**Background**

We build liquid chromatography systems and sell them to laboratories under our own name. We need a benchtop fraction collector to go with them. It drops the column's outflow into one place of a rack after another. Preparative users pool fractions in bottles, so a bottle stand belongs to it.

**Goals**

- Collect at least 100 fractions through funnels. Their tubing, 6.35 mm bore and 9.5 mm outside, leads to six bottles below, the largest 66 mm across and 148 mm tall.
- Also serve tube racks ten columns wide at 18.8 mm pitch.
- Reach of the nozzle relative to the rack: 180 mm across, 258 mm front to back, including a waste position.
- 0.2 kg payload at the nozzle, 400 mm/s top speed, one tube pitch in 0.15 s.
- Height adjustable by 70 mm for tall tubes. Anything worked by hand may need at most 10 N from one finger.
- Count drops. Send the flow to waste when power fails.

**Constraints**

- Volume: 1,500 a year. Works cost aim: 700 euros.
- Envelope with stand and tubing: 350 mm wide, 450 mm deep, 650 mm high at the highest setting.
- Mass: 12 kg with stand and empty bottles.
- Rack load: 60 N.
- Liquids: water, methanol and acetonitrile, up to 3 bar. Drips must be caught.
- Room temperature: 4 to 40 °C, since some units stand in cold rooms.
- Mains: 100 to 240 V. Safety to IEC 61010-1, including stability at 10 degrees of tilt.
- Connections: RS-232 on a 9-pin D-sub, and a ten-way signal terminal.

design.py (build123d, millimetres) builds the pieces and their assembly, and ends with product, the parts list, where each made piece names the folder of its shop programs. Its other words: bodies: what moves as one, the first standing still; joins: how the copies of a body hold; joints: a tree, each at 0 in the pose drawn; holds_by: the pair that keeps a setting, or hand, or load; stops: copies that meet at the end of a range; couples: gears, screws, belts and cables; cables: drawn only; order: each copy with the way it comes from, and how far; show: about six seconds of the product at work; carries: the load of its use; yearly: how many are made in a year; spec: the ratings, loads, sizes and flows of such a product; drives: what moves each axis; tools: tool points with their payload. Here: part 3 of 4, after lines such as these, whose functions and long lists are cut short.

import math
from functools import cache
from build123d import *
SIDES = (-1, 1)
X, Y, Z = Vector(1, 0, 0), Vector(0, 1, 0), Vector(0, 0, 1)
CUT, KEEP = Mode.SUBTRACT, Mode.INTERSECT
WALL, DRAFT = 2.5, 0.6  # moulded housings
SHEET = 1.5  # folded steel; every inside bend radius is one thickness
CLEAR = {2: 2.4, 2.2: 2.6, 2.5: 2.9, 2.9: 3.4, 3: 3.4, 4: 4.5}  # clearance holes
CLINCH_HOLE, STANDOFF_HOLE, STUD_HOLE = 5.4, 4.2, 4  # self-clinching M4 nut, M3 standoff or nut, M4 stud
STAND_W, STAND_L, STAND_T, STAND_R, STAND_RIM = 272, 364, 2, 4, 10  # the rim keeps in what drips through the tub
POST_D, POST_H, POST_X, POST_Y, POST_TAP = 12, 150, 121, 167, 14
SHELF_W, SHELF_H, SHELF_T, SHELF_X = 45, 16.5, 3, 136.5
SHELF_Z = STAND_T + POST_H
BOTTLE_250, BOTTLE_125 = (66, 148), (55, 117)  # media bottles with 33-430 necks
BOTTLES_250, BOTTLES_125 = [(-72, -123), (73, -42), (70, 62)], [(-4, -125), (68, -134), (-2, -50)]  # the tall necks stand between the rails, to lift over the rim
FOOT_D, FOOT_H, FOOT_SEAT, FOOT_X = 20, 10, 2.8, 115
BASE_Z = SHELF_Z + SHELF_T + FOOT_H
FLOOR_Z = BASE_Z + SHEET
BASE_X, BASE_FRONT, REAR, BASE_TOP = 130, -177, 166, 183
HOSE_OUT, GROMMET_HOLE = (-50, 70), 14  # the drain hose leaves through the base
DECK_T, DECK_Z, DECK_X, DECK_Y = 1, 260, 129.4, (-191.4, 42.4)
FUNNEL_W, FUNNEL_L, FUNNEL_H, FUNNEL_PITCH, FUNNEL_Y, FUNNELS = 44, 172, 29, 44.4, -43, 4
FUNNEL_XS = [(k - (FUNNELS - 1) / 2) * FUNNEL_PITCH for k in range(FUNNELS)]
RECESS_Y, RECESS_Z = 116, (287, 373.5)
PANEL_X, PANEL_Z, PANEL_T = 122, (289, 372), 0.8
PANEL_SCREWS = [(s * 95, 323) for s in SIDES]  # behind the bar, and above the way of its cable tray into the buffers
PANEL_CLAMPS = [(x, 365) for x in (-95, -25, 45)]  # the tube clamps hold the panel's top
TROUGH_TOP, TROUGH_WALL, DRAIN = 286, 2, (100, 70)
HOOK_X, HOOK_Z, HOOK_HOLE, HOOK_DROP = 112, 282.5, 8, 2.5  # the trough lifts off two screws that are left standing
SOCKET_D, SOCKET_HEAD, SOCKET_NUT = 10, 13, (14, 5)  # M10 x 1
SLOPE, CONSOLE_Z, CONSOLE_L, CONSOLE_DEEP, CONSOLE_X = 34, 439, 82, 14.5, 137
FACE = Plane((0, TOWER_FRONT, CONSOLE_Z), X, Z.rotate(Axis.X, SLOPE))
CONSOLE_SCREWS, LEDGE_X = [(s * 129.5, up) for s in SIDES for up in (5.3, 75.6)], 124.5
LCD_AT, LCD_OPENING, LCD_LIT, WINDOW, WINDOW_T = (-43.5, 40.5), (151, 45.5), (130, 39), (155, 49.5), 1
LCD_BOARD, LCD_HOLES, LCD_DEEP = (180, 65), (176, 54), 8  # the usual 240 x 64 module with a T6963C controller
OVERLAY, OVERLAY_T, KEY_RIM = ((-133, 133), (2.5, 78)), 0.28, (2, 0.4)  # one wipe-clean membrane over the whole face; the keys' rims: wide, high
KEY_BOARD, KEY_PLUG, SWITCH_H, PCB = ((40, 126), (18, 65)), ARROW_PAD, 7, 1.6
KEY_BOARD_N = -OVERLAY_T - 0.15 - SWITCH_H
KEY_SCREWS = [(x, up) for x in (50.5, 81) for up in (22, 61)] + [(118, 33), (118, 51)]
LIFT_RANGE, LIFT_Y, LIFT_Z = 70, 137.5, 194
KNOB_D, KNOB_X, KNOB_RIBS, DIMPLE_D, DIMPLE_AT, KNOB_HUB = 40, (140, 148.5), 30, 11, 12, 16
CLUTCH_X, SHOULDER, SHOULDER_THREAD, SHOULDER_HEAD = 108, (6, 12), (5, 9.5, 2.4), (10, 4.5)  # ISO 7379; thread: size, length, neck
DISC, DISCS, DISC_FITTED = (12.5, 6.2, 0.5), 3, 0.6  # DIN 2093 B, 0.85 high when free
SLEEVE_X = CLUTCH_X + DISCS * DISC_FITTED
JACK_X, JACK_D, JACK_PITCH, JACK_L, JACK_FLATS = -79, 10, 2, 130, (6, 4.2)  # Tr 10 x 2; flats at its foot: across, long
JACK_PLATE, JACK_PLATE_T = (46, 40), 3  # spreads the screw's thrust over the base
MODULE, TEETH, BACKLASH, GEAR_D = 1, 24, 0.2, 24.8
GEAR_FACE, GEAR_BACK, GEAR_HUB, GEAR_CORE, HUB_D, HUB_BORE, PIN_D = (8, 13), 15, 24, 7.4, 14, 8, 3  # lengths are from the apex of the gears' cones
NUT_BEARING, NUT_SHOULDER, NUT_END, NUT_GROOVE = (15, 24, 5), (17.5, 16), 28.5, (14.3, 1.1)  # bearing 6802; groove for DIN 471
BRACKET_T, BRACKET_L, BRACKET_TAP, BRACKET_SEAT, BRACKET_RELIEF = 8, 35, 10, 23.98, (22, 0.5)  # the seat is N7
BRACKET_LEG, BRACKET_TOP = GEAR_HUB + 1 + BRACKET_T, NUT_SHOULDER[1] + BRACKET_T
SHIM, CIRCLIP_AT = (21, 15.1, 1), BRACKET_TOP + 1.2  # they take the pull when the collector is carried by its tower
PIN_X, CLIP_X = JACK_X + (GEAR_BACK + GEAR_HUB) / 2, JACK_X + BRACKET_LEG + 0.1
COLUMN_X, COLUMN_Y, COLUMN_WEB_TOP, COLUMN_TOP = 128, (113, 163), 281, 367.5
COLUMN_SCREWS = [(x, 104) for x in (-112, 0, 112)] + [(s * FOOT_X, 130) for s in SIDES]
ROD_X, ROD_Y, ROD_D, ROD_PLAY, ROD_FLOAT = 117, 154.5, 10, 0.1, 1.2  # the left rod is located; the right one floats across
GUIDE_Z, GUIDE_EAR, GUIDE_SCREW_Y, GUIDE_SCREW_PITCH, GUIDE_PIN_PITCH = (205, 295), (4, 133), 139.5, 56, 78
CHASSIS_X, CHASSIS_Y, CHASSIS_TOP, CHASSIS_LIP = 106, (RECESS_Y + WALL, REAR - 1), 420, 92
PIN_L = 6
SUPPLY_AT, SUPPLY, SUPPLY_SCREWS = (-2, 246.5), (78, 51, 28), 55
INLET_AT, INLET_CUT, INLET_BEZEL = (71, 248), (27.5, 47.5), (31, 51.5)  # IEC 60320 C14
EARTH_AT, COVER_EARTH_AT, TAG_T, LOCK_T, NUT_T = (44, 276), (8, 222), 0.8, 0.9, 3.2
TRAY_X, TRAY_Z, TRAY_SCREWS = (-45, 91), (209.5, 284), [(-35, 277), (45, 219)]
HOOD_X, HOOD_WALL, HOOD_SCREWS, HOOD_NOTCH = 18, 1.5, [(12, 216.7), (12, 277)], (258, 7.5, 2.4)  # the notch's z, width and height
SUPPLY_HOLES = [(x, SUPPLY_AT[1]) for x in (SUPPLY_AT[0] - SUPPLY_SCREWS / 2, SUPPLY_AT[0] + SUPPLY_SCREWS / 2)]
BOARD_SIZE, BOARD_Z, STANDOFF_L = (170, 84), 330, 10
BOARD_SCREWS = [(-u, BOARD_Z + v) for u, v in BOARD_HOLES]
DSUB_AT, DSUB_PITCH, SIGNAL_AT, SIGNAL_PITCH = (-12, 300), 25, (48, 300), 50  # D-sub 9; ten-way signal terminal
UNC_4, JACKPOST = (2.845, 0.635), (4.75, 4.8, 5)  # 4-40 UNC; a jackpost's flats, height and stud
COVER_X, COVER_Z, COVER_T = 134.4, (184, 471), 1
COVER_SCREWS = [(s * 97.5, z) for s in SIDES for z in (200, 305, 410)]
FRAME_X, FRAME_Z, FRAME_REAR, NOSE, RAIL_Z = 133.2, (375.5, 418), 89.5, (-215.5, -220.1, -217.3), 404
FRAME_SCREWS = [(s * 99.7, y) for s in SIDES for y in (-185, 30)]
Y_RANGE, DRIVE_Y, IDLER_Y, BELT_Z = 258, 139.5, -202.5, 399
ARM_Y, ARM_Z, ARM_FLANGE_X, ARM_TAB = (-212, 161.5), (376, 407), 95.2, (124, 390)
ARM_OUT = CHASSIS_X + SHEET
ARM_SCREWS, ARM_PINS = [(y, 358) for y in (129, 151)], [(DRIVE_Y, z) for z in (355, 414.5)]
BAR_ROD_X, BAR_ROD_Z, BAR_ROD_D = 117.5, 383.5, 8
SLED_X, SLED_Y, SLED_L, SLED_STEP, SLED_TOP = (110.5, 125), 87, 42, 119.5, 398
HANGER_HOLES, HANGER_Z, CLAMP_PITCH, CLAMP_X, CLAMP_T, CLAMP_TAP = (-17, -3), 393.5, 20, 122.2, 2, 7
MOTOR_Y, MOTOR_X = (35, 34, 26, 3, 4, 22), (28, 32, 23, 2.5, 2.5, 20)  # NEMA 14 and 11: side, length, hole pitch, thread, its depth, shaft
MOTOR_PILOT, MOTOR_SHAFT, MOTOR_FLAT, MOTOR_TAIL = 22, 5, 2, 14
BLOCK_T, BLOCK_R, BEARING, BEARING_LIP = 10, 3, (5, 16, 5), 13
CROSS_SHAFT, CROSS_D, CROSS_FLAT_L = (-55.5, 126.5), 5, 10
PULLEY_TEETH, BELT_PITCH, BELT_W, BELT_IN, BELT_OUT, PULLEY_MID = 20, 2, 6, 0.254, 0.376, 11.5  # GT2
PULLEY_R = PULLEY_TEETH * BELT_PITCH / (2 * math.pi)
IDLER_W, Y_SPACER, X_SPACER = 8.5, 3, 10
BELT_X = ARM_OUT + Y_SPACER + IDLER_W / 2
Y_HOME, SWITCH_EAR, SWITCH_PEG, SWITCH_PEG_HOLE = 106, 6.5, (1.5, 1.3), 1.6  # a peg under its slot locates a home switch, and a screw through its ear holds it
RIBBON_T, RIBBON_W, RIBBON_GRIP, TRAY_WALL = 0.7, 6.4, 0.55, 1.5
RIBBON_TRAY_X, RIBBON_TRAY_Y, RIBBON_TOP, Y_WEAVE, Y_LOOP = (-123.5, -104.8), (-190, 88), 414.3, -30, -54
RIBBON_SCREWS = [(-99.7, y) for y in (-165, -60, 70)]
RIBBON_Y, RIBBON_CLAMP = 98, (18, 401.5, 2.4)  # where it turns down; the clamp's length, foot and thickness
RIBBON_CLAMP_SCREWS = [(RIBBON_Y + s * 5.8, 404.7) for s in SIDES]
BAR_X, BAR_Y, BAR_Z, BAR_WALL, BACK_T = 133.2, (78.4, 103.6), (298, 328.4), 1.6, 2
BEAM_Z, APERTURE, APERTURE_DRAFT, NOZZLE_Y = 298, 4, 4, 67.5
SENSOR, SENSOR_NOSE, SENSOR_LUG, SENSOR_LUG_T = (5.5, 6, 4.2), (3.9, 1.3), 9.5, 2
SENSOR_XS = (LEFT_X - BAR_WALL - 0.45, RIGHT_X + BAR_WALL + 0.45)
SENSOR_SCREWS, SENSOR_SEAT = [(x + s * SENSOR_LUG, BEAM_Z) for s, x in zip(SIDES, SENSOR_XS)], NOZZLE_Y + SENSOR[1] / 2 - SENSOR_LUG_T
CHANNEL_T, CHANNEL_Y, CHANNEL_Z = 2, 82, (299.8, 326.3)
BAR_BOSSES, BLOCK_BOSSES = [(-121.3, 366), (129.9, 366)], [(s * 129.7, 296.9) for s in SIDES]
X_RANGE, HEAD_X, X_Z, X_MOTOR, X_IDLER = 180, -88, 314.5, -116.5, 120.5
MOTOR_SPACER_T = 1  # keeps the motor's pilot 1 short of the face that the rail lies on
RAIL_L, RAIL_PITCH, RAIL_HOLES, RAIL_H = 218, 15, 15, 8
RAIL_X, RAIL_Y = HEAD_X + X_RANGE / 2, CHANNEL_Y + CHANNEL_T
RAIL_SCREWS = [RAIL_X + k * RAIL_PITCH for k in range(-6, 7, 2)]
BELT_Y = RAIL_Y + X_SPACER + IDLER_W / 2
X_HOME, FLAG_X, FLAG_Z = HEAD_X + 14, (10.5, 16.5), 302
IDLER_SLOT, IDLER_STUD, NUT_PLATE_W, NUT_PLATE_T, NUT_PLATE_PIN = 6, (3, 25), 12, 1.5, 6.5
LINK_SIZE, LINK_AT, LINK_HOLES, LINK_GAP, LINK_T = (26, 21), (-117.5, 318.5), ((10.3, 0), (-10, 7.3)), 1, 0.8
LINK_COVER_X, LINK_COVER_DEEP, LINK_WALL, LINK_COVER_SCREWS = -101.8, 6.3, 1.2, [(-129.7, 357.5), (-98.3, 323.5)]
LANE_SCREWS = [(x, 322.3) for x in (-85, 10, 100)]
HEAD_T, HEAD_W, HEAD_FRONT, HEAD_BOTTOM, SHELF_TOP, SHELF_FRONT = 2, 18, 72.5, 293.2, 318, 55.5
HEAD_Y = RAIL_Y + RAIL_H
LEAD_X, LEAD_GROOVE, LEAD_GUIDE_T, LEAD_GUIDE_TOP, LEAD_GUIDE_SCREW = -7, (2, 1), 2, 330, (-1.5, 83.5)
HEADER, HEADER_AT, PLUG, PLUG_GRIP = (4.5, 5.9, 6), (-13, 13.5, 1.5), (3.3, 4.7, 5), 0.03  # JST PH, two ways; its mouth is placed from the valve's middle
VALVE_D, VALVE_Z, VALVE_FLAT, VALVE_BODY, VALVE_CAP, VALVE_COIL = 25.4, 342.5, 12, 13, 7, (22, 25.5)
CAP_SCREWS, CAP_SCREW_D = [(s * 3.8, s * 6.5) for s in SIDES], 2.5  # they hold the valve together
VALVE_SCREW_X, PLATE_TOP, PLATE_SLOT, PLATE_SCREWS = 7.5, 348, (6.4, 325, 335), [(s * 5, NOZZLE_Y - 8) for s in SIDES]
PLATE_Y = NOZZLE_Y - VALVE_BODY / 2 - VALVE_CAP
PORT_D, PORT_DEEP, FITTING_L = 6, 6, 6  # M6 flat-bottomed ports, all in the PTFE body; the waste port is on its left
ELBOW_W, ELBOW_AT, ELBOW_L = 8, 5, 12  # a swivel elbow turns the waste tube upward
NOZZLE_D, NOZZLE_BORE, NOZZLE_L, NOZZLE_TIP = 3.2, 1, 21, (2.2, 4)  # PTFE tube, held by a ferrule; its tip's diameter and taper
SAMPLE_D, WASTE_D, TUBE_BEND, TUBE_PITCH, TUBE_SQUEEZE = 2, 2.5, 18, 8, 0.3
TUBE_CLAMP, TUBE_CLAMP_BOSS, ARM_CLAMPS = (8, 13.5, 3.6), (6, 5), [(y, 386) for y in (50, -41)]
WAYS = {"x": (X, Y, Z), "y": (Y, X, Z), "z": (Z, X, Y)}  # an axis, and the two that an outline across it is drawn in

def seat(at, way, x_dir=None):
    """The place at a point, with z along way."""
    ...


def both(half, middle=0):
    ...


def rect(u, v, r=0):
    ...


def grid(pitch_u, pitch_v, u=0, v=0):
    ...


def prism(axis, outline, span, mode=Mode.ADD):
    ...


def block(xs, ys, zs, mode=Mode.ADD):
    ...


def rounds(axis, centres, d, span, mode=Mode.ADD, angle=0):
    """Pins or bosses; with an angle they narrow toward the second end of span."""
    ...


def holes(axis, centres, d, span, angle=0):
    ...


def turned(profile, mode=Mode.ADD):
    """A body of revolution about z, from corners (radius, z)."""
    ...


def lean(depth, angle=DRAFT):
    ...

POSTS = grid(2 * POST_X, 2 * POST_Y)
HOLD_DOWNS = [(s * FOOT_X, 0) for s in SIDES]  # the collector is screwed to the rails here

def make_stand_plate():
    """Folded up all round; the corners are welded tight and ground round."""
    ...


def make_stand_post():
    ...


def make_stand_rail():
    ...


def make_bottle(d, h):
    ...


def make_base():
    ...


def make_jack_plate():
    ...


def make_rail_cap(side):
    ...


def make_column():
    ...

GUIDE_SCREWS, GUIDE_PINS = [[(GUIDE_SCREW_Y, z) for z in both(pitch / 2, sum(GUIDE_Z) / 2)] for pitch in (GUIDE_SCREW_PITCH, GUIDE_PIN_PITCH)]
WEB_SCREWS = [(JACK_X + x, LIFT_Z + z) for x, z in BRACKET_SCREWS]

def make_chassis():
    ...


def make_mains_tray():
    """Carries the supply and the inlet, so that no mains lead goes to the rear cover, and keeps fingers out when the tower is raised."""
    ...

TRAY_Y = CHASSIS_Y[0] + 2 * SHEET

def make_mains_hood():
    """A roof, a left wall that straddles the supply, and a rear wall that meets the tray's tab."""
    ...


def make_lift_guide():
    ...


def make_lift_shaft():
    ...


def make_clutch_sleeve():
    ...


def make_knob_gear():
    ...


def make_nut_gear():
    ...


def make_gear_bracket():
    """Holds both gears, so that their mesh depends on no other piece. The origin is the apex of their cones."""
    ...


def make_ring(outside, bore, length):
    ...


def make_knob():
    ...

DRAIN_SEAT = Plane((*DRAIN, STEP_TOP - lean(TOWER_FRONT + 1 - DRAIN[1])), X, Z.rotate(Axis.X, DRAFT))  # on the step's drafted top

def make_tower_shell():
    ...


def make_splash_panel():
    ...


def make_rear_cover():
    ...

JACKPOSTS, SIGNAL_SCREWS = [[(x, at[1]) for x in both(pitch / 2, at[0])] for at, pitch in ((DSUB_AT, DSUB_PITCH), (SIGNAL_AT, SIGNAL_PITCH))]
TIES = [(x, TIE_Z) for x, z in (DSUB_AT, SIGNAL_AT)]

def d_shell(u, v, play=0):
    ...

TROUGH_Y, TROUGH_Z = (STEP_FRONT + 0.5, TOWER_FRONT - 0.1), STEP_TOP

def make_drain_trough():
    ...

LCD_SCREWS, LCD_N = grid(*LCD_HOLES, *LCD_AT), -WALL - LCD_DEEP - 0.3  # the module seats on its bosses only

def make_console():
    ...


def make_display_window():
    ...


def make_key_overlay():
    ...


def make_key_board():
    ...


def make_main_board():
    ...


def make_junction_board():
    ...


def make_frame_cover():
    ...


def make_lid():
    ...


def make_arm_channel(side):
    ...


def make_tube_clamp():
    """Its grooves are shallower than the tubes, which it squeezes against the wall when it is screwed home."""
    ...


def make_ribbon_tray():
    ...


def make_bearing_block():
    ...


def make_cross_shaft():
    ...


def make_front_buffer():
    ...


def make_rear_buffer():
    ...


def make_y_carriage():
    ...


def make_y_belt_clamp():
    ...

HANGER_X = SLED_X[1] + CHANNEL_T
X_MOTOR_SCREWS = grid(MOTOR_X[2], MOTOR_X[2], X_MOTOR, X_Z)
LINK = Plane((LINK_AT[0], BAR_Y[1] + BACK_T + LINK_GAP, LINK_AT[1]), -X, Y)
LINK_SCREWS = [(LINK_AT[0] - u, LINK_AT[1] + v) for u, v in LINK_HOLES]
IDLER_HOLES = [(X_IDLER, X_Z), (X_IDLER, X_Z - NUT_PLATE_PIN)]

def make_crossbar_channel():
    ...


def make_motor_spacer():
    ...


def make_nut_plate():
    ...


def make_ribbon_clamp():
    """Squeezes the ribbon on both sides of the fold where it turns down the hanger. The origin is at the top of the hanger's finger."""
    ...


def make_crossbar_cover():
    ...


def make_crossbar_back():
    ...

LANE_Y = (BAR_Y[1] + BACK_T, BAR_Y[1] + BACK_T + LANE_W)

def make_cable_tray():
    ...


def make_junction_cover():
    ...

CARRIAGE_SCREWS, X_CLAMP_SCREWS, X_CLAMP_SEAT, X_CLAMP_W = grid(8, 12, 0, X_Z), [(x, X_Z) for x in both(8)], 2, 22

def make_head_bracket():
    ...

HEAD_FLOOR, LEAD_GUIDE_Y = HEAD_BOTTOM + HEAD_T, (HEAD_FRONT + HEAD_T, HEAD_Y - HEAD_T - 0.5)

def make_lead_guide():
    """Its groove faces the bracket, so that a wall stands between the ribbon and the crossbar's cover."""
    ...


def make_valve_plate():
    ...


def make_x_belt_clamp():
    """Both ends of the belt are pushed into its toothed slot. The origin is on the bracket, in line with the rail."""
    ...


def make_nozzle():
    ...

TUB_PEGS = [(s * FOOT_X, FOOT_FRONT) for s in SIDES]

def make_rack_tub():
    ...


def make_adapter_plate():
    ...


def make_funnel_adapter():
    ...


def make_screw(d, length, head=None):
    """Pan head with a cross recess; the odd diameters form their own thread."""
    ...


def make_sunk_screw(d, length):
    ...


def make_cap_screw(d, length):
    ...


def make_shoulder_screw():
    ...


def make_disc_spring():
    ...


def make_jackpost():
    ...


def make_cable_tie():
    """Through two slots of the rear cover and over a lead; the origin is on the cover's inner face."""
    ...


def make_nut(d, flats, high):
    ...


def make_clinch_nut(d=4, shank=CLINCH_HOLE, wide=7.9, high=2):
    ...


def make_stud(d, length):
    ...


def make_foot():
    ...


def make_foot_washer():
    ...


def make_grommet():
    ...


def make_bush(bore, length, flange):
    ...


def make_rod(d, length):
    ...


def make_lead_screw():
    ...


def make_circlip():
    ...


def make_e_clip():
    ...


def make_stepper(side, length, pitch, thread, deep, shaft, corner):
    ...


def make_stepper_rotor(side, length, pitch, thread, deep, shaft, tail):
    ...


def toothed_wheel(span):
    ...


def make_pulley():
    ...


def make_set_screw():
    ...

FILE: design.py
def make_idler():
    with BuildPart() as idler:
        toothed_wheel(both(3.4))
        for s in SIDES:
            rounds("z", [(0, 0)], 18, (s * 3.4, s * (IDLER_W / 2 - 0.2)))
        holes("z", [(0, 0)], 6.1, both(IDLER_W))
    return idler.part


def make_idler_hub():
    with BuildPart() as hub:
        turned(rect((1.5, 3), both(IDLER_W / 2)))
    return hub.part


def make_belt(centres):
    with BuildPart() as belt:  # cut from the roll, both ends in the clamp; drawn closed and without teeth
        with BuildSketch():
            with Locations((centres / 2, 0)):
                SlotCenterToCenter(centres, 2 * (PULLEY_R + BELT_OUT))
                SlotCenterToCenter(centres, 2 * (PULLEY_R - BELT_IN), mode=CUT)
        extrude(amount=BELT_W / 2, both=True)
    return belt.part


def make_coupling():
    with BuildPart() as coupling:
        turned(rect((MOTOR_SHAFT / 2, 8), both(11)))
        for z in (-2.5, 0, 2.5):
            turned(rect((5, 8), both(0.25, z)), CUT)
        holes("y", [(0, z) for z in both(7)], 3, (0, 8))
    return coupling.part


def rail_section(play):
    half = [(3.5 + play, -play), (3.5 + play, 2.2), (2.9 + play, 2.8), (2.9 + play, 3.3), (3.5 + play, 3.8), (3.5 + play, 4.8 + play)]
    return half + [(-u, v) for u, v in half[::-1]]


def make_rail():
    with BuildPart() as rail:
        prism("x", rail_section(0), both(RAIL_L / 2))
        with Locations((0, 0, 4.8)):
            with GridLocations(RAIL_PITCH, 1, RAIL_HOLES, 1):
                CounterBoreHole(1.2, 2.1, 2.3)
    return rail.part


def make_rail_carriage():
    with BuildPart() as carriage:
        block(both(6.75), both(8.5), (1.5, RAIL_H))
        block(both(11.25), both(8.25), (1.5, RAIL_H - 0.3))
        prism("x", rail_section(0.05), both(12), CUT)
        holes("z", grid(8, 12), 2, (RAIL_H - 2.5, RAIL_H))
    return carriage.part


def make_rail_plug():
    with BuildPart() as plug:
        turned([(0, 0), (2.1, 0), (2.1, 5, 0.5), (0, 5)])
    return plug.part


def make_home_switch():
    with BuildPart() as switch:
        block(both(2.5), both(3.5), (0, 6))
        block(both(3), both(1.7), (2.2, 6), CUT)
        block((0, SWITCH_EAR + 3), both(3.5), (0, 2))
        holes("z", [(SWITCH_EAR, 0)], CLEAR[2] - 0.2, (0, 2))
        rounds("z", [(0, 0)], SWITCH_PEG[0], (0, -SWITCH_PEG[1]))
    return switch.part

def make_beam_sensor():
    """It looks along z from its shoulder; the lens lies deep in its nose, out of the room's light."""
    (length, wide, high), (nose, out) = SENSOR, SENSOR_NOSE
    lug = (wide / 2 - SENSOR_LUG_T, wide / 2)
    with BuildPart() as sensor:
        block(both(high / 2), both(wide / 2), (-length, 0))
        block(both(high / 2), lug, (-SENSOR_LUG - 2.4, 0))
        rounds("z", [(0, 0)], nose, (0, out))
        turned([(0, -3), (1.4, -3.8), (1.4, out), (0, out)], CUT)
        holes("y", [(0, -SENSOR_LUG)], CLEAR[2.2] - 0.2, lug)
    return sensor.part


VALVE_PORTS = {"Tube fitting": Z, "Waste fitting": -X, "Nozzle fitting": -Z}


def make_valve_body():
    with BuildPart() as body:
        rounds("y", [(0, 0)], VALVE_D, both(VALVE_BODY / 2))
        block((-VALVE_FLAT, VALVE_D), both(VALVE_D), both(VALVE_FLAT), KEEP)
        with Locations(*[seat(way * VALVE_FLAT, way) for way in VALVE_PORTS.values()]):
            CounterBoreHole(0.8, PORT_D / 2, PORT_DEEP, VALVE_FLAT + 0.5)
    return body.part


def make_valve_cap():
    front = -VALVE_BODY / 2 - VALVE_CAP
    with BuildPart() as cap:
        rounds("y", [(0, 0)], VALVE_D, (front, -VALVE_BODY / 2))
        chamfer(cap.edges().sort_by(Axis.Y)[0], 0.5)
        holes("y", [(x, 0) for x in both(VALVE_SCREW_X)], 3, (front, front + 6))
        with Locations(*on("y", CAP_SCREWS, front, -1)):
            CounterBoreHole(CLEAR[CAP_SCREW_D] / 2, CAP_SCREW_D + 0.2, CAP_SCREW_D + 0.2, VALVE_CAP)
    return cap.part


def make_valve_cap_screw():
    return make_cap_screw(CAP_SCREW_D, 4)  # drawn as far as the cap goes


def make_valve_coil():
    x, y, mouth = HEADER_AT
    with BuildPart() as coil:
        rounds("y", [(0, 0)], VALVE_COIL[0], (VALVE_BODY / 2, VALVE_BODY / 2 + VALVE_COIL[1]))
        block((x - HEADER[0] / 2, 0), both(HEADER[1] / 2, y), (mouth, mouth + HEADER[2]))
        block(both(PLUG[0] / 2, x), both(PLUG[1] / 2, y), (mouth, mouth + PLUG[2]), CUT)
    return coil.part


def make_valve_plug():
    with BuildPart() as plug:
        block(both(PLUG[0] / 2), both(PLUG[1] / 2), (0, PLUG[2]))
        block(both(PLUG[0] / 2 + PLUG_GRIP), both(0.8), (1, PLUG[2] - 1))  # the ridges of its friction lock
        block(both(PLUG[0] / 2), both(HEADER[1] / 2), (-2, 0))
        holes("z", [(0, y) for y in both(1)], 1.2, (-2, 1))
    return plug.part


def make_tube_fitting(tube):
    with BuildPart() as fitting:  # nut and ferrule are drawn as one
        turned([(tube / 2, -PORT_DEEP), (PORT_D / 2, -PORT_DEEP), (PORT_D / 2, 0.5), (4, 0.5), (4, FITTING_L, 0.5), (tube / 2, FITTING_L)])
    return fitting.part


def make_tube_elbow(tube):
    bore, middle = tube / 2, [(0, ELBOW_AT)]
    with BuildPart() as elbow:  # body, nut and ferrule are drawn as one
        rounds("z", [(0, 0)], PORT_D, (-PORT_DEEP, ELBOW_AT))
        block(both(ELBOW_W / 2), both(ELBOW_W / 2), both(ELBOW_W / 2, ELBOW_AT))
        rounds("x", middle, ELBOW_W - 0.5, (0, ELBOW_L))
        holes("z", [(0, 0)], bore, (-PORT_DEEP, ELBOW_AT + bore))
        holes("x", middle, bore, (-bore, ELBOW_L))
        holes("x", middle, tube, (ELBOW_W / 2, ELBOW_L))
    return elbow.part


def make_drain_socket():
    with BuildPart() as socket:
        turned([(4, 0), (SOCKET_HEAD / 2, 0), (SOCKET_D / 2, (SOCKET_D - SOCKET_HEAD) / 2), (SOCKET_D / 2, -9), (2.8, -10),
                (2.8, -16), (3.3, -16), (2.7, -20), (2.2, -20), (2.2, -7), (4, -5)])
    return socket.part


def make_lcd_frame():
    with BuildPart() as frame:
        block(both(LCD_OPENING[0] / 2 + 1), both(LCD_OPENING[1] / 2 + 0.7), (0, LCD_DEEP))
        block(both(LCD_LIT[0] / 2), both(LCD_LIT[1] / 2), (0, LCD_DEEP), CUT)
    return frame.part


def make_lcd_glass():
    with BuildPart() as glass:
        block(both(LCD_LIT[0] / 2), both(LCD_LIT[1] / 2), (0, LCD_DEEP - 0.5))
    return glass.part


def make_lcd_board():
    with BuildPart() as board:
        block(both(LCD_BOARD[0] / 2), both(LCD_BOARD[1] / 2), (-PCB, 0))
        block((20, 46), both(2.5, -10), (-PCB - 6, -PCB))  # 20-way header
        holes("z", grid(*LCD_HOLES), CLEAR[2.2], (-PCB, 0))
    return board.part


TERMINALS = [(SUPPLY[0] / 2 - 7, (k - 2) * 7.62) for k in range(5)]  # 24 V, 0 V, earth, neutral, live


def make_supply():
    length, wide, high = SUPPLY
    with BuildPart() as supply:
        block((-length / 2, length / 2 - 14), both(wide / 2), (0, high))
        block(both(length / 2), both(wide / 2), (0, 1.5))
        block((length / 2 - 14, length / 2 - 2), both(20), (0, 15))
        rounds("z", TERMINALS, 5.3, (15, 17.5))
        holes("z", [(-7 + (i - 2.5) * 8, (k - 1.5) * 8) for i in range(6) for k in range(4)], 5, (high - 1, high))
        holes("z", [(x, 0) for x in both(SUPPLY_SCREWS / 2)], 3, (0, 2))
    return supply.part


def make_inlet():
    w, h = INLET_CUT
    with BuildPart() as inlet:
        prism("z", rect(*[both(size / 2) for size in INLET_BEZEL], 2), (0, 3))
        prism("z", rect(both(w / 2 - 0.2), both(h / 2 - 0.2), 2.3), (-24, 0))
        prism("z", [(-12.3, -21.8), (12.3, -21.8), (12.3, -10.2), (7.3, -5.2), (-7.3, -5.2), (-12.3, -10.2)], (-13.5, 3), CUT)
        for x, y in ((-7, -15.5), (7, -15.5), (0, -11.5)):
            block(both(1, x), both(2, y), (-13.5, 1.5))
            block(both(0.4, x), both(2.4, y), (-32, -24))
        block(both(12), both(4, 0.3), (3, 3.5))  # fuse drawer
        prism("y", [(-8.8, 3), (-8.8, 4), (0, 4), (8.8, 6.5), (8.8, 3)], both(6.3, 14))  # rocker
        for s in SIDES:
            prism("y", [(s * (w / 2 - 0.5), -SHEET), (s * (w / 2 + 0.6), -SHEET), (s * (w / 2 - 0.5), -SHEET - 7)], both(4))
    return inlet.part


def make_serial_socket():
    with BuildPart() as socket:
        prism("z", rect(both(15.4), both(6.25), 1), (-3, 0))
        prism("z", d_shell(0, 0), (-9, 6))
        prism("z", d_shell(0, 0, -0.5), (1, 6), CUT)
        rounds("z", [((k - (n - 1) / 2) * 2.77, y) for n, y in ((5, 1.42), (4, -1.42)) for k in range(n)], 1, (1, 5.5))
        holes("z", [(x, 0) for x in both(DSUB_PITCH / 2)], UNC_4[0], (-3, 0))
    return socket.part


def make_signal_terminal():
    with BuildPart() as terminal:
        prism("z", rect(both(29), both(7.5), 1), (-4, 0))
        block(both(19), both(6), (-9, 6))
        holes("z", [((k - 4.5) * 3.5, -2) for k in range(10)], 2.2, (0, 6))
        holes("z", [(x, 0) for x in both(SIGNAL_PITCH / 2)], 3, (-4, 0))
    return terminal.part


def make_earth_tag():
    with BuildPart() as tag:
        rounds("z", [(0, 0)], 8, (0, TAG_T))
        block((0, 8), both(2), (0, TAG_T))
        rounds("x", [(0, 2.2)], 4.4, (7, 16))
        holes("z", [(0, 0)], 4.3, (0, TAG_T))
    return tag.part


def make_earth_blade():
    with BuildPart() as blade:  # its lead pushes on, so that the cover can be taken away
        rounds("z", [(0, 0)], 8, (0, TAG_T))
        prism("y", [(0, 0), (5.3, 0), (7.3, 1.8), (16, 1.8), (16, 1.8 + TAG_T), (7, 1.8 + TAG_T), (5, TAG_T), (0, TAG_T)], both(3.15))
        holes("z", [(0, 0)], 4.3, (0, TAG_T))
    return blade.part


# Places of all copies

def on(axis, centres, at, way=1):
    """Places on a face across an axis, with z pointing along it (way 1) or against it (-1)."""
    normal, u, v = WAYS[axis]
    return [seat(normal * at + u * a + v * b, normal * way, u) for a, b in centres]


def on_sides(centres, at, way=1):
    """The same places on the left and the right, with z pointing outward (way 1) or inward (-1)."""
    return [place for s in SIDES for place in on("x", centres, s * at, s * way)]


def on_face(centres, n):
    return [FACE.location * seat((x, up, n), -Z, X) for x, up in centres]


def shifted(centres, x):
    return [(u + x, v) for u, v in centres]


def along_x(x, y, z, way=1):
    """On a shaft across the machine: z along it, and flats and set screws upward."""
    return seat((x, y, z), X * way, Y * way)


HERE = [Location()]
LIFT_AXIS, Y_AXIS, Y_IDLER = [(LIFT_Y, LIFT_Z)], [(DRIVE_Y, BELT_Z)], [(IDLER_Y, BELT_Z)]
RODS, BAR_RODS = [(s * ROD_X, ROD_Y) for s in SIDES], [(s * BAR_ROD_X, BAR_ROD_Z) for s in SIDES]
FRONT_FEET, REAR_FEET, JACK = TUB_PEGS, RODS, [(JACK_X, LIFT_Y)]
INNER_X, WEB_Y = CHASSIS_X - SHEET, CHASSIS_Y[0] + SHEET
LIFT_ROD_L, BAR_ROD_L = COLUMN_TOP - FLOOR_Z - SHEET, ARM_Y[1] - ARM_Y[0] - 2 * SHEET
BOARD = Plane((0, CHASSIS_Y[0] + STANDOFF_L, BOARD_Z), -X, Y)
LCD = FACE.location * Pos(*LCD_AT, LCD_N)
VALVE = Pos(HEAD_X, NOZZLE_Y, VALVE_Z)
X_DRIVE = seat((X_MOTOR, CHANNEL_Y - MOTOR_SPACER_T, X_Z), Y, -X)
COUPLING_X = CROSS_SHAFT[0] - 0.5
Y_PULLEY_X, X_PULLEY_Y = BELT_X + PULLEY_MID, BELT_Y - PULLEY_MID
SET_SCREW_R = MOTOR_FLAT + 5
PANEL_Y = RECESS_Y - PANEL_T
# The inlet's earth has the first nut to itself; the second tag goes on to the supply and to the rear cover's stud.
EARTH_SEATS = [seat((EARTH_AT[0], WEB_Y, EARTH_AT[1]), Y, X), seat((EARTH_AT[0], WEB_Y + TAG_T + LOCK_T + NUT_T, EARTH_AT[1]), Y, -Z),
               seat((COVER_EARTH_AT[0], REAR - COVER_T, COVER_EARTH_AT[1]), -Y, -X)]

PLACES = {
    "Stand plate": HERE,
    "Stand stud": on("z", POSTS, 0),
    "Stand post": on("z", POSTS, STAND_T),
    "Stand rail": [seat((s * POST_X, 0, SHELF_Z), Z, X * s) for s in SIDES],
    "Stand screw": on("z", POSTS, SHELF_Z + SHELF_T),
    "Stand spacer": on("z", HOLD_DOWNS, SHELF_Z + SHELF_T),
    "Collector screw": on("z", HOLD_DOWNS, FLOOR_Z),
    "Bottle 250 ml": on("z", BOTTLES_250, STAND_T),
    "Bottle 125 ml": on("z", BOTTLES_125, STAND_T),
    "Base": HERE, "Left rail cap": HERE, "Right rail cap": HERE, "Column": HERE,
    "Grommet": on("z", [HOSE_OUT], FLOOR_Z),
    "Foot": on("z", FRONT_FEET + REAR_FEET, BASE_Z),
    "Foot washer": on("z", FRONT_FEET + REAR_FEET, BASE_Z),
    "Front foot screw": on("z", FRONT_FEET, BASE_Z - FOOT_SEAT, -1),
    "Rear foot screw": on("z", REAR_FEET, BASE_Z - FOOT_SEAT, -1),
    "Column nut": on("z", COLUMN_SCREWS, FLOOR_Z + SHEET),
    "Column screw": on("z", COLUMN_SCREWS, BASE_Z, -1),
    "Lift rod": on("z", RODS, FLOOR_Z),
    "Lift rod screw": on("z", RODS, COLUMN_TOP),
    "Jack plate": on("z", JACK, FLOOR_Z),
    "Lead screw": on("z", JACK, FLOOR_Z + JACK_PLATE_T),
    "Lead screw washer": on("z", JACK, BASE_Z, -1),
    "Lead screw bolt": on("z", JACK, BASE_Z - 1, -1),
    "Rack tub": HERE, "Adapter plate": HERE,
    "Funnel adapter": on("z", [(x, FUNNEL_Y) for x in FUNNEL_XS], DECK_Z),

    "Chassis": HERE,
    "Chassis nut": on_sides(ARM_SCREWS + GUIDE_SCREWS, INNER_X, -1),
    "Board standoff": on("y", BOARD_SCREWS, CHASSIS_Y[0]),
    "Panel nut": on("y", PANEL_SCREWS + PANEL_CLAMPS, WEB_Y),
    "Tray nut": on("y", TRAY_SCREWS + HOOD_SCREWS, CHASSIS_Y[0], -1),
    "Cover nut": on("y", COVER_SCREWS, CHASSIS_Y[1] - SHEET, -1),
    "Earth stud": on("y", [EARTH_AT], CHASSIS_Y[0]) + on("y", [COVER_EARTH_AT], REAR, -1),
    "Earth tag": EARTH_SEATS[:2], "Earth blade": EARTH_SEATS[2:],
    "Earth washer": [place * Pos(0, 0, TAG_T) for place in EARTH_SEATS],
    "Earth nut": [place * Pos(0, 0, TAG_T + LOCK_T) for place in EARTH_SEATS],
    "Lift guide": [seat((s * ROD_X, ROD_Y, sum(GUIDE_Z) / 2), Z * s, X * s) for s in SIDES],
    "Guide bush": on("z", RODS, GUIDE_Z[0], -1) + on("z", RODS, GUIDE_Z[1]),
    "Guide screw": on_sides(GUIDE_SCREWS, CHASSIS_X + GUIDE_EAR[0]),
    "Guide pin": on_sides(GUIDE_PINS, CHASSIS_X + GUIDE_EAR[0], -1),
    "Shaft bush": on("x", LIFT_AXIS, CHASSIS_X) + on("x", LIFT_AXIS, JACK_X + BRACKET_LEG - BRACKET_T, -1),
    "Gear bracket": on("z", JACK, LIFT_Z),
    "Gear bracket screw": on("y", WEB_SCREWS, CHASSIS_Y[0], -1),
    "Nut bearing outer ring": on("z", JACK, LIFT_Z + NUT_SHOULDER[1]), "Nut bearing inner ring": on("z", JACK, LIFT_Z + NUT_SHOULDER[1]),
    "Nut gear": [Pos(*JACK[0], LIFT_Z) * Rot(0, 0, 180 / TEETH)],
    "Shim ring": on("z", JACK, LIFT_Z + CIRCLIP_AT - SHIM[2]),
    "Circlip": on("z", JACK, LIFT_Z + CIRCLIP_AT),
    "Lift shaft": [along_x(0, LIFT_Y, LIFT_Z)],
    "Knob gear": [along_x(JACK_X, LIFT_Y, LIFT_Z)],
    "Spring pin": on("y", [(PIN_X, LIFT_Z)], LIFT_Y - 6),
    "E-clip": [seat((CLIP_X, LIFT_Y, LIFT_Z), X, Z)],
    "Clutch screw": [along_x(CLUTCH_X, LIFT_Y, LIFT_Z)],
    "Clutch spring": [along_x(CLUTCH_X + (k + k % 2) * DISC_FITTED, LIFT_Y, LIFT_Z, (-1) ** k) for k in range(DISCS)],
    "Clutch sleeve": [along_x(SLEEVE_X, LIFT_Y, LIFT_Z)],
    "Height knob": [along_x(KNOB_X[0], LIFT_Y, LIFT_Z)],
    "Mains tray": HERE, "Mains hood": HERE,
    "Hood screw": on("y", HOOD_SCREWS, TRAY_Y + HOOD_WALL),
    "Tray screw": on("y", TRAY_SCREWS, TRAY_Y),
    "Power supply": on("y", [SUPPLY_AT], TRAY_Y),
    "Supply screw": on("y", SUPPLY_HOLES, WEB_Y, -1),
    "Main board": [BOARD.location],
    "Board screw": on("y", BOARD_SCREWS, BOARD.origin.Y + PCB),
    "Rear cover": HERE,
    "Cover screw": on("y", COVER_SCREWS + SIGNAL_SCREWS, REAR),
    "Jackpost": [seat((x, REAR, z), Y, Z) for x, z in JACKPOSTS],
    "Cable tie": on("y", TIES, REAR - COVER_T, -1),
    "Mains inlet": [seat((INLET_AT[0], CHASSIS_Y[1], INLET_AT[1]), Y, -X)],
    "Serial socket": [seat((DSUB_AT[0], REAR - COVER_T, DSUB_AT[1]), Y, -X)],
    "Signal terminal": [seat((SIGNAL_AT[0], REAR - COVER_T, SIGNAL_AT[1]), Y, -X)],
    "Tower shell": HERE, "Splash panel": HERE, "Drain trough": HERE,
    "Panel screw": on("y", PANEL_SCREWS, PANEL_Y, -1),
    "Trough screw": on("y", [(s * HOOK_X, HOOK_Z) for s in SIDES], TROUGH_Y[1] - TROUGH_WALL - 0.1, -1),
    "Drain socket": [DRAIN_SEAT.location],
    "Drain nut": [DRAIN_SEAT.offset(-WALL - lean(WALL) - SOCKET_NUT[1]).location],
    "Console": [FACE.location], "Key overlay": [FACE.location],
    "Console screw": on_face(CONSOLE_SCREWS, -CONSOLE_DEEP - WALL),
    "Display window": [FACE.location * Pos(*LCD_AT, -OVERLAY_T - WINDOW_T)],
    "Display frame": [LCD], "Display glass": [LCD], "Display board": [LCD],
    "Display screw": on_face(LCD_SCREWS, LCD_N - PCB),
    "Key board": [FACE.location * Pos(0, 0, KEY_BOARD_N - PCB)],
    "Key board screw": on_face(KEY_SCREWS, KEY_BOARD_N - PCB),

    "Left arm channel": HERE, "Right arm channel": HERE, "Frame cover": HERE,
    "Arm screw": on_sides(ARM_SCREWS, ARM_OUT),
    "Arm pin": on_sides(ARM_PINS, INNER_X),
    "Frame screw": on("z", FRAME_SCREWS, ARM_Z[1] - SHEET, -1),
    "Lid": [Pos(0, 0, FRAME_Z[1])],
    "Tube clamp": on("y", PANEL_CLAMPS, PANEL_Y, -1) + [seat((CHASSIS_X, y, z), -X, -Y) for y, z in ARM_CLAMPS],
    "Panel clamp screw": on("y", PANEL_CLAMPS, PANEL_Y - TUBE_CLAMP_BOSS[1], -1),
    "Arm clamp screw": on("x", ARM_CLAMPS, CHASSIS_X - TUBE_CLAMP_BOSS[1], -1),
    "Arm clamp nut": on("x", ARM_CLAMPS, ARM_OUT),
    "Y motor": [along_x(-INNER_X, DRIVE_Y, BELT_Z, -1)], "Y motor rotor": [along_x(-INNER_X, DRIVE_Y, BELT_Z, -1)],
    "Y motor screw": on_sides(grid(MOTOR_Y[2], MOTOR_Y[2], DRIVE_Y, BELT_Z), ARM_OUT),
    "Bearing block": on("x", Y_AXIS, INNER_X),
    "Bearing outer ring": [along_x(CHASSIS_X - k * BEARING[2], DRIVE_Y, BELT_Z) for k in (2, 1)],
    "Bearing inner ring": [along_x(CHASSIS_X - k * BEARING[2], DRIVE_Y, BELT_Z) for k in (2, 1)],
    "Cross shaft": [along_x(0, DRIVE_Y, BELT_Z)],
    "Coupling": [along_x(COUPLING_X, DRIVE_Y, BELT_Z)],
    "Y pulley": [along_x(s * Y_PULLEY_X, DRIVE_Y, BELT_Z, -s) for s in SIDES],
    "Y set screw": on("z", [(x, DRIVE_Y) for x in (*both(Y_PULLEY_X - 3.5), *both(7, COUPLING_X))], BELT_Z + SET_SCREW_R),
    "Y belt": [seat((s * BELT_X, IDLER_Y, BELT_Z), X, Y) for s in SIDES],
    "Y idler": on_sides(Y_IDLER, BELT_X), "Y idler hub": on_sides(Y_IDLER, BELT_X),
    "Y idler spacer": on_sides(Y_IDLER, ARM_OUT),
    "Y idler screw": on_sides(Y_IDLER, CHASSIS_X, -1),
    "Y idler nut": on_sides(Y_IDLER, BELT_X + IDLER_W / 2),
    "Y rod": on("y", BAR_RODS, ARM_Y[0] + SHEET),
    "Y rod screw": on("y", BAR_RODS, ARM_Y[0], -1) + on("y", BAR_RODS, ARM_Y[1]),
    "Front buffer": on("y", BAR_RODS, ARM_Y[0] + SHEET),
    "Rear buffer": on("y", BAR_RODS, ARM_Y[1] - SHEET, -1),
    "Y home switch": on("x", [(Y_HOME, BELT_Z)], ARM_OUT),
    "Y switch screw": on("x", [(Y_HOME + SWITCH_EAR, BELT_Z)], ARM_OUT + 2),
    "Ribbon tray": HERE,
    "Ribbon tray screw": on("z", RIBBON_SCREWS, ARM_Z[1] - SHEET, -1),

    "Y carriage": [seat((s * BAR_ROD_X, SLED_Y, BAR_ROD_Z), Z, X * s) for s in SIDES],
    "Carriage bush": on("y", BAR_RODS, SLED_Y - SLED_L / 2, -1) + on("y", BAR_RODS, SLED_Y + SLED_L / 2),
    "Y belt clamp": [seat((s * BAR_ROD_X, SLED_Y, SLED_TOP), Z, X * s) for s in SIDES],
    "Y clamp screw": on("z", grid(2 * CLAMP_X, CLAMP_PITCH, 0, SLED_Y), SLED_TOP + CLAMP_T),
    "Crossbar channel": HERE, "Crossbar cover": HERE, "Crossbar back": HERE,
    "Hanger screw": on_sides([(SLED_Y + y, HANGER_Z) for y in HANGER_HOLES], HANGER_X),
    "Crossbar screw": on("y", BAR_BOSSES + BLOCK_BOSSES, BAR_Y[1] + BACK_T),
    "Ribbon clamp": [Pos(-HANGER_X, RIBBON_Y, RIBBON_TOP)], "Cable tray": HERE,
    "Ribbon clamp screw": on("x", RIBBON_CLAMP_SCREWS, -HANGER_X - RIBBON_CLAMP[2], -1),
    "Cable tray screw": on("y", LANE_SCREWS, LANE_Y[0] + TRAY_WALL),
    "X rail": [seat((RAIL_X, RAIL_Y, X_Z), Y, X)],
    "X rail screw": on("y", [(x, X_Z) for x in RAIL_SCREWS], RAIL_Y + 2.5),
    "X rail buffer": on("y", [(x, X_Z) for x in both(RAIL_PITCH * (RAIL_HOLES - 1) / 2, RAIL_X)], RAIL_Y + 2.5),
    "X motor": [X_DRIVE], "X motor rotor": [X_DRIVE], "Motor spacer": [X_DRIVE],
    "X motor screw": on("y", X_MOTOR_SCREWS, RAIL_Y),
    "X pulley": [seat((X_MOTOR, X_PULLEY_Y, X_Z), Y, -X)],
    "X set screw": on("z", [(X_MOTOR, X_PULLEY_Y + 3.5)], X_Z + SET_SCREW_R),
    "X belt": [seat((X_MOTOR, BELT_Y, X_Z), Y, X)],
    "X idler": on("y", [(X_IDLER, X_Z)], BELT_Y), "X idler hub": on("y", [(X_IDLER, X_Z)], BELT_Y),
    "X idler spacer": on("y", [(X_IDLER, X_Z)], RAIL_Y),
    "X idler stud": on("y", [(X_IDLER, X_Z)], CHANNEL_Y - NUT_PLATE_T),
    "X idler nut": on("y", [(X_IDLER, X_Z)], BELT_Y + IDLER_W / 2),
    "Nut plate": on("y", IDLER_HOLES[:1], CHANNEL_Y, -1),
    "Nut plate pin": on("y", IDLER_HOLES[1:], CHANNEL_Y - NUT_PLATE_T),
    "X home switch": [seat((X_HOME, RAIL_Y, FLAG_Z), Y, X)],
    "X switch screw": on("y", [(X_HOME + SWITCH_EAR, FLAG_Z)], RAIL_Y + 2),
    "Drop beam receiver": [seat((SENSOR_XS[0], NOZZLE_Y, BEAM_Z), X, -Z)],
    "Drop beam emitter": [seat((SENSOR_XS[1], NOZZLE_Y, BEAM_Z), -X, Z)],
    "Sensor screw": on("y", SENSOR_SCREWS, SENSOR_SEAT + SENSOR_LUG_T),
    "Junction board": [LINK.location], "Junction cover": HERE,
    "Junction spacer": on("y", LINK_SCREWS, LANE_Y[0]),
    "Junction screw": on("y", LINK_SCREWS, LINK.origin.Y + LINK_T),
    "Junction cover screw": on("y", LINK_COVER_SCREWS, LANE_Y[0] + TRAY_WALL),

    "X carriage": [seat((HEAD_X, RAIL_Y, X_Z), Y, X)],
    "Head bracket": [Pos(HEAD_X, 0, 0)], "Valve plate": [Pos(HEAD_X, 0, 0)], "Lead guide": [Pos(HEAD_X, 0, 0)],
    "Lead guide screw": on("z", shifted([LEAD_GUIDE_SCREW], HEAD_X), HEAD_FLOOR + LEAD_GUIDE_T),
    "Bracket screw": on("y", shifted(CARRIAGE_SCREWS, HEAD_X), HEAD_Y + HEAD_T),
    "X belt clamp": [Pos(HEAD_X, HEAD_Y + HEAD_T, X_Z)],
    "X clamp screw": on("y", shifted(X_CLAMP_SCREWS, HEAD_X), HEAD_Y + HEAD_T + X_CLAMP_SEAT),
    "Plate screw": on("z", shifted(PLATE_SCREWS, HEAD_X), SHELF_TOP + HEAD_T),
    "Valve body": [VALVE], "Valve cap": [VALVE], "Valve coil": [VALVE], "Valve plug": [VALVE * Pos(HEADER_AT)],
    "Valve cap screw": on("y", [(HEAD_X + x, VALVE_Z + z) for x, z in CAP_SCREWS], PLATE_Y + CAP_SCREW_D + 0.2, -1),
    "Valve washer": on("y", [(x, VALVE_Z) for x in both(VALVE_SCREW_X, HEAD_X)], PLATE_Y - HEAD_T, -1),
    "Valve screw": on("y", [(x, VALVE_Z) for x in both(VALVE_SCREW_X, HEAD_X)], PLATE_Y - HEAD_T - 0.5, -1),
    **{name: [VALVE * seat(way * VALVE_FLAT, way, way.cross(-Y))] for name, way in VALVE_PORTS.items()},
    "Drop nozzle": [Pos(HEAD_X, NOZZLE_Y, VALVE_Z - VALVE_FLAT)],
}


def placed(name, shape):
    return [place * shape for place in PLACES[name]]


if __name__ == "__main__":
    assembly = Compound(children=[
        *placed("Stand plate", make_stand_plate()),  # Stand plate
        *placed("Stand stud", make_stud(4, 12)),  # Stand stud
        *placed("Stand post", make_stand_post()),  # Stand post
        *placed("Stand rail", make_stand_rail()),  # Stand rail
        *placed("Stand screw", make_sunk_screw(4, 12)),  # Stand screw
        *placed("Stand spacer", make_ring(8, 4.3, FOOT_H)),  # Stand spacer
        *placed("Collector screw", make_screw(4, 16, (7.6, 2.2))),  # Collector screw
        *placed("Bottle 250 ml", make_bottle(*BOTTLE_250)),  # Bottle 250 ml
        *placed("Bottle 125 ml", make_bottle(*BOTTLE_125)),  # Bottle 125 ml
        *placed("Base", make_base()),  # Base
        *placed("Left rail cap", make_rail_cap(-1)),  # Left rail cap
        *placed("Right rail cap", make_rail_cap(1)),  # Right rail cap
        *placed("Grommet", make_grommet()),  # Grommet
        *placed("Foot", make_foot()),  # Foot
        *placed("Foot washer", make_foot_washer()),  # Foot washer
        *placed("Front foot screw", make_screw(3.9, 16)),  # Front foot screw
        *placed("Rear foot screw", make_screw(4, 12)),  # Rear foot screw
        *placed("Column", make_column()),  # Column

        *placed("Column nut", make_clinch_nut()),  # Column nut
        *placed("Column screw", make_screw(4, 10)),  # Column screw
        *placed("Lift rod", make_rod(ROD_D, LIFT_ROD_L)),  # Lift rod
        *placed("Lift rod screw", make_screw(4, 8)),  # Lift rod screw
        *placed("Jack plate", make_jack_plate()),  # Jack plate
        *placed("Lead screw", make_lead_screw()),  # Lead screw
        *placed("Lead screw washer", make_ring(12, 4.3, 1)),  # Lead screw washer
        *placed("Lead screw bolt", make_screw(4, 10)),  # Lead screw bolt
        *placed("Rack tub", make_rack_tub()),  # Rack tub
        *placed("Adapter plate", make_adapter_plate()),  # Adapter plate
        *placed("Funnel adapter", make_funnel_adapter()),  # Funnel adapter
        *placed("Chassis", make_chassis()),  # Chassis
        *placed("Chassis nut", make_clinch_nut()),  # Chassis nut
        *placed("Board standoff", make_ring(STANDOFF_HOLE, 3, STANDOFF_L)),  # Board standoff
        *placed("Panel nut", make_clinch_nut(3, STANDOFF_HOLE, 6.3, 1.5)),  # Panel nut
        *placed("Tray nut", make_clinch_nut(3, STANDOFF_HOLE, 6.3, 1.5)),  # Tray nut
        *placed("Cover nut", make_clinch_nut(3, STANDOFF_HOLE, 6.3, 1.5)),  # Cover nut
        *placed("Earth stud", make_stud(4, 12)),  # Earth stud
        *placed("Earth tag", make_earth_tag()),  # Earth tag
        *placed("Earth blade", make_earth_blade()),  # Earth blade
        *placed("Earth washer", make_ring(7.6, 4.1, LOCK_T)),  # Earth washer
        *placed("Earth nut", make_nut(4, 7, NUT_T)),  # Earth nut
        *placed("Lift guide", make_lift_guide()),  # Lift guide
        *placed("Guide bush", make_bush(ROD_D, 15, 18)),  # Guide bush
        *placed("Guide screw", make_screw(4, 8)),  # Guide screw
        *placed("Guide pin", make_ring(PIN_D, PIN_D - 1.2, PIN_L)),  # Guide pin
        *placed("Shaft bush", make_bush(8, 5.5, 15)),  # Shaft bush
        *placed("Gear bracket", make_gear_bracket()),  # Gear bracket
        *placed("Gear bracket screw", make_screw(4, 10, (7.6, 2.2))),  # Gear bracket screw
        *placed("Nut bearing outer ring", make_ring(NUT_BEARING[1], 18, NUT_BEARING[2])),  # Nut bearing outer ring
        *placed("Nut bearing inner ring", make_ring(17.9, NUT_BEARING[0], NUT_BEARING[2])),  # Nut bearing inner ring
        *placed("Nut gear", make_nut_gear()),  # Nut gear
        *placed("Shim ring", make_ring(*SHIM)),  # Shim ring
        *placed("Circlip", make_circlip()),  # Circlip
        *placed("Lift shaft", make_lift_shaft()),  # Lift shaft
        *placed("Knob gear", make_knob_gear()),  # Knob gear
        *placed("Spring pin", make_ring(PIN_D, PIN_D - 1.2, 12)),  # Spring pin
        *placed("E-clip", make_e_clip()),  # E-clip
        *placed("Clutch screw", make_shoulder_screw()),  # Clutch screw
        *placed("Clutch spring", make_disc_spring()),  # Clutch spring
        *placed("Clutch sleeve", make_clutch_sleeve()),  # Clutch sleeve
        *placed("Height knob", make_knob()),  # Height knob
        *placed("Mains tray", make_mains_tray()),  # Mains tray
        *placed("Tray screw", make_screw(3, 6)),  # Tray screw
        *placed("Mains hood", make_mains_hood()),  # Mains hood
        *placed("Hood screw", make_screw(3, 6)),  # Hood screw
        *placed("Power supply", make_supply()),  # Power supply
        *placed("Supply screw", make_screw(3, 3)),  # Supply screw
        *placed("Main board", make_main_board()),  # Main board
        *placed("Board screw", make_screw(3, 6)),  # Board screw
        *placed("Rear cover", make_rear_cover()),  # Rear cover
        *placed("Cover screw", make_screw(3, 6)),  # Cover screw
        *placed("Mains inlet", make_inlet()),  # Mains inlet
        *placed("Serial socket", make_serial_socket()),  # Serial socket
        *placed("Jackpost", make_jackpost()),  # Jackpost
        *placed("Cable tie", make_cable_tie()),  # Cable tie
        *placed("Signal terminal", make_signal_terminal()),  # Signal terminal
        *placed("Tower shell", make_tower_shell()),  # Tower shell
        *placed("Splash panel", make_splash_panel()),  # Splash panel
        *placed("Panel screw", make_screw(3, 8)),  # Panel screw
        *placed("Drain trough", make_drain_trough()),  # Drain trough
        *placed("Trough screw", make_screw(2.9, 9.5)),  # Trough screw
        *placed("Drain socket", make_drain_socket()),  # Drain socket
        *placed("Drain nut", make_nut(SOCKET_D, *SOCKET_NUT)),  # Drain nut
        *placed("Console", make_console()),  # Console
        *placed("Console screw", make_screw(2.2, 9.5)),  # Console screw
        *placed("Display window", make_display_window()),  # Display window
        *placed("Display frame", make_lcd_frame()),  # Display frame
        *placed("Display glass", make_lcd_glass()),  # Display glass
        *placed("Display board", make_lcd_board()),  # Display board
        *placed("Display screw", make_screw(2.2, 6.5)),  # Display screw
        *placed("Key overlay", make_key_overlay()),  # Key overlay
        *placed("Key board", make_key_board()),  # Key board
        *placed("Key board screw", make_screw(2.2, 6.5)),  # Key board screw
        *placed("Left arm channel", make_arm_channel(-1)),  # Left arm channel
        *placed("Right arm channel", make_arm_channel(1)),  # Right arm channel
        *placed("Arm screw", make_screw(4, 6)),  # Arm screw
        *placed("Arm pin", make_ring(PIN_D, PIN_D - 1.2, PIN_L)),  # Arm pin
        *placed("Frame cover", make_frame_cover()),  # Frame cover
        *placed("Frame screw", make_screw(2.9, 9.5)),  # Frame screw
        *placed("Lid", make_lid()),  # Lid
        *placed("Tube clamp", make_tube_clamp()),  # Tube clamp
        *placed("Panel clamp screw", make_screw(3, 12)),  # Panel clamp screw
        *placed("Arm clamp screw", make_screw(3, 8)),  # Arm clamp screw
        *placed("Arm clamp nut", make_clinch_nut(3, STANDOFF_HOLE, 6.3, 1.5)),  # Arm clamp nut
        *placed("Y motor", make_stepper(*MOTOR_Y, 4)),  # Y motor
        *placed("Y motor rotor", make_stepper_rotor(*MOTOR_Y, MOTOR_TAIL)),  # Y motor rotor
        *placed("Y motor screw", make_screw(3, 6)),  # Y motor screw
        *placed("Bearing block", make_bearing_block()),  # Bearing block
        *placed("Bearing outer ring", make_ring(BEARING[1], 8.6, BEARING[2])),  # Bearing outer ring
        *placed("Bearing inner ring", make_ring(8.5, BEARING[0], BEARING[2])),  # Bearing inner ring
        *placed("Cross shaft", make_cross_shaft()),  # Cross shaft
        *placed("Coupling", make_coupling()),  # Coupling
        *placed("Y pulley", make_pulley()),  # Y pulley
        *placed("Y set screw", make_set_screw()),  # Y set screw
        *placed("Y belt", make_belt(DRIVE_Y - IDLER_Y)),  # Y belt
        *placed("Y idler", make_idler()),  # Y idler
        *placed("Y idler hub", make_idler_hub()),  # Y idler hub
        *placed("Y idler spacer", make_ring(6, 3.2, Y_SPACER)),  # Y idler spacer
        *placed("Y idler screw", make_screw(3, 16)),  # Y idler screw
        *placed("Y idler nut", make_nut(3, 5.5, 2.4)),  # Y idler nut
        *placed("Y rod", make_rod(BAR_ROD_D, BAR_ROD_L)),  # Y rod
        *placed("Y rod screw", make_screw(4, 8)),  # Y rod screw
        *placed("Front buffer", make_front_buffer()),  # Front buffer
        *placed("Rear buffer", make_rear_buffer()),  # Rear buffer
        *placed("Y home switch", make_home_switch()),  # Y home switch
        *placed("Y switch screw", make_screw(2, 4)),  # Y switch screw
        *placed("Ribbon tray", make_ribbon_tray()),  # Ribbon tray
        *placed("Ribbon tray screw", make_screw(2.2, 6.5)),  # Ribbon tray screw
        *placed("Y carriage", make_y_carriage()),  # Y carriage
        *placed("Carriage bush", make_bush(BAR_ROD_D, 10, 15)),  # Carriage bush
        *placed("Y belt clamp", make_y_belt_clamp()),  # Y belt clamp
        *placed("Y clamp screw", make_screw(3, 8)),  # Y clamp screw
        *placed("Crossbar channel", make_crossbar_channel()),  # Crossbar channel
        *placed("Hanger screw", make_screw(3, 6)),  # Hanger screw
        *placed("Crossbar cover", make_crossbar_cover()),  # Crossbar cover
        *placed("Crossbar back", make_crossbar_back()),  # Crossbar back
        *placed("Crossbar screw", make_screw(2.2, 6.5)),  # Crossbar screw
        *placed("Ribbon clamp", make_ribbon_clamp()),  # Ribbon clamp
        *placed("Ribbon clamp screw", make_sunk_screw(2, 4)),  # Ribbon clamp screw
        *placed("Cable tray", make_cable_tray()),  # Cable tray
        *placed("Cable tray screw", make_screw(2, 4)),  # Cable tray screw
        *placed("X rail", make_rail()),  # X rail
        *placed("X rail screw", make_cap_screw(2, 5)),  # X rail screw
        *placed("X rail buffer", make_rail_plug()),  # X rail buffer
        *placed("X motor", make_stepper(*MOTOR_X, 2.5)),  # X motor
        *placed("X motor rotor", make_stepper_rotor(*MOTOR_X, 0)),  # X motor rotor
        *placed("Motor spacer", make_motor_spacer()),  # Motor spacer
        *placed("X motor screw", make_screw(2.5, 5)),  # X motor screw
        *placed("X pulley", make_pulley()),  # X pulley
        *placed("X set screw", make_set_screw()),  # X set screw
        *placed("X belt", make_belt(X_IDLER - X_MOTOR)),  # X belt
        *placed("X idler", make_idler()),  # X idler
        *placed("X idler hub", make_idler_hub()),  # X idler hub
        *placed("X idler spacer", make_ring(6, 3.2, X_SPACER)),  # X idler spacer
        *placed("X idler stud", make_stud(*IDLER_STUD)),  # X idler stud
        *placed("X idler nut", make_nut(3, 5.5, 2.4)),  # X idler nut
        *placed("Nut plate", make_nut_plate()),  # Nut plate
        *placed("Nut plate pin", make_ring(PIN_D, PIN_D - 1.2, PIN_L)),  # Nut plate pin
        *placed("X home switch", make_home_switch()),  # X home switch
        *placed("X switch screw", make_screw(2, 4)),  # X switch screw
        *placed("Drop beam receiver", make_beam_sensor()),  # Drop beam receiver
        *placed("Drop beam emitter", make_beam_sensor()),  # Drop beam emitter
        *placed("Sensor screw", make_screw(2.2, 6.5)),  # Sensor screw
        *placed("Junction board", make_junction_board()),  # Junction board
        *placed("Junction spacer", make_ring(4, 2.2, LINK_GAP)),  # Junction spacer
        *placed("Junction screw", make_screw(2, 4)),  # Junction screw
        *placed("Junction cover", make_junction_cover()),  # Junction cover
        *placed("Junction cover screw", make_screw(2, 4)),  # Junction cover screw
        *placed("X carriage", make_rail_carriage()),  # X carriage
        *placed("Head bracket", make_head_bracket()),  # Head bracket
        *placed("Bracket screw", make_sunk_screw(2, 4)),  # Bracket screw
        *placed("Lead guide", make_lead_guide()),  # Lead guide
        *placed("Lead guide screw", make_sunk_screw(2, 4)),  # Lead guide screw
        *placed("X belt clamp", make_x_belt_clamp()),  # X belt clamp
        *placed("X clamp screw", make_screw(2, 4)),  # X clamp screw
        *placed("Valve plate", make_valve_plate()),  # Valve plate
        *placed("Plate screw", make_screw(2, 4)),  # Plate screw
        *placed("Valve body", make_valve_body()),  # Valve body
        *placed("Valve cap", make_valve_cap()),  # Valve cap
        *placed("Valve cap screw", make_valve_cap_screw()),  # Valve cap screw
        *placed("Valve coil", make_valve_coil()),  # Valve coil
        *placed("Valve plug", make_valve_plug()),  # Valve plug
        *placed("Valve washer", make_ring(7, 3.2, 0.5)),  # Valve washer
        *placed("Valve screw", make_screw(3, 8)),  # Valve screw
        *placed("Tube fitting", make_tube_fitting(SAMPLE_D)),  # Tube fitting
        *placed("Waste fitting", make_tube_elbow(WASTE_D)),  # Waste fitting
        *placed("Nozzle fitting", make_tube_fitting(NOZZLE_D)),  # Nozzle fitting
        *placed("Drop nozzle", make_nozzle()),  # Drop nozzle
    ])


# Product

def copies(*names):
    return [f"{name}-{k + 1}" for name in names for k in range(len(PLACES[name]))]


def of_side(side, *names):
    """The copies on the left (-1) or the right (1)."""
    return [copy for name in names for copy, place in zip(copies(name), PLACES[name]) if place.position.X * side > 0]


def each(first, second, how):
    """Joins every copy of the first piece to the nearest copy of the second."""
    nearest = lambda at: min(zip(copies(second), PLACES[second]), key=lambda other: (other[1].position - at).length)[0]
    return [[copy, nearest(place.position), how] for copy, place in zip(copies(first), PLACES[first])]


def bought(name, material, finish, grams, **more):
    return {"bought": name, "material": material, "finish": finish, "grams": grams, **more}


def thread(d, pitch, start, end, male=False):
    return {"male": male, "d": d, "pitch": pitch, "from": list(start), "to": list(end)}


def tapped(d, pitch, centres, span):
    return [thread(d, pitch, (*c, span[0]), (*c, span[1])) for c in centres]


def rod_ends(length):
    return tapped(4, 0.7, [(0, 0)], (0, 10)) + tapped(4, 0.7, [(0, 0)], (length, length - 10))


def put(what, way=None, travel=30, **more):
    step = {"put": copies(what) if isinstance(what, str) and what in PLACES else [what] if isinstance(what, str) else what, **more}
    return {**step, "from": list(way), "travel": travel} if way else step


def put_sides(name, way=1, travel=30):
    """Fits the left and the right copies from outside (way 1) or from the middle (-1)."""
    return [put(of_side(s, name), X * s * way, travel) for s in SIDES]


def put_ends(name, way, travel=30):
    """Fits the first half of the copies from one end and the second half from the other."""
    half = len(PLACES[name]) // 2
    return [put(copies(name)[:half], -way, travel), put(copies(name)[half:], way, travel)]
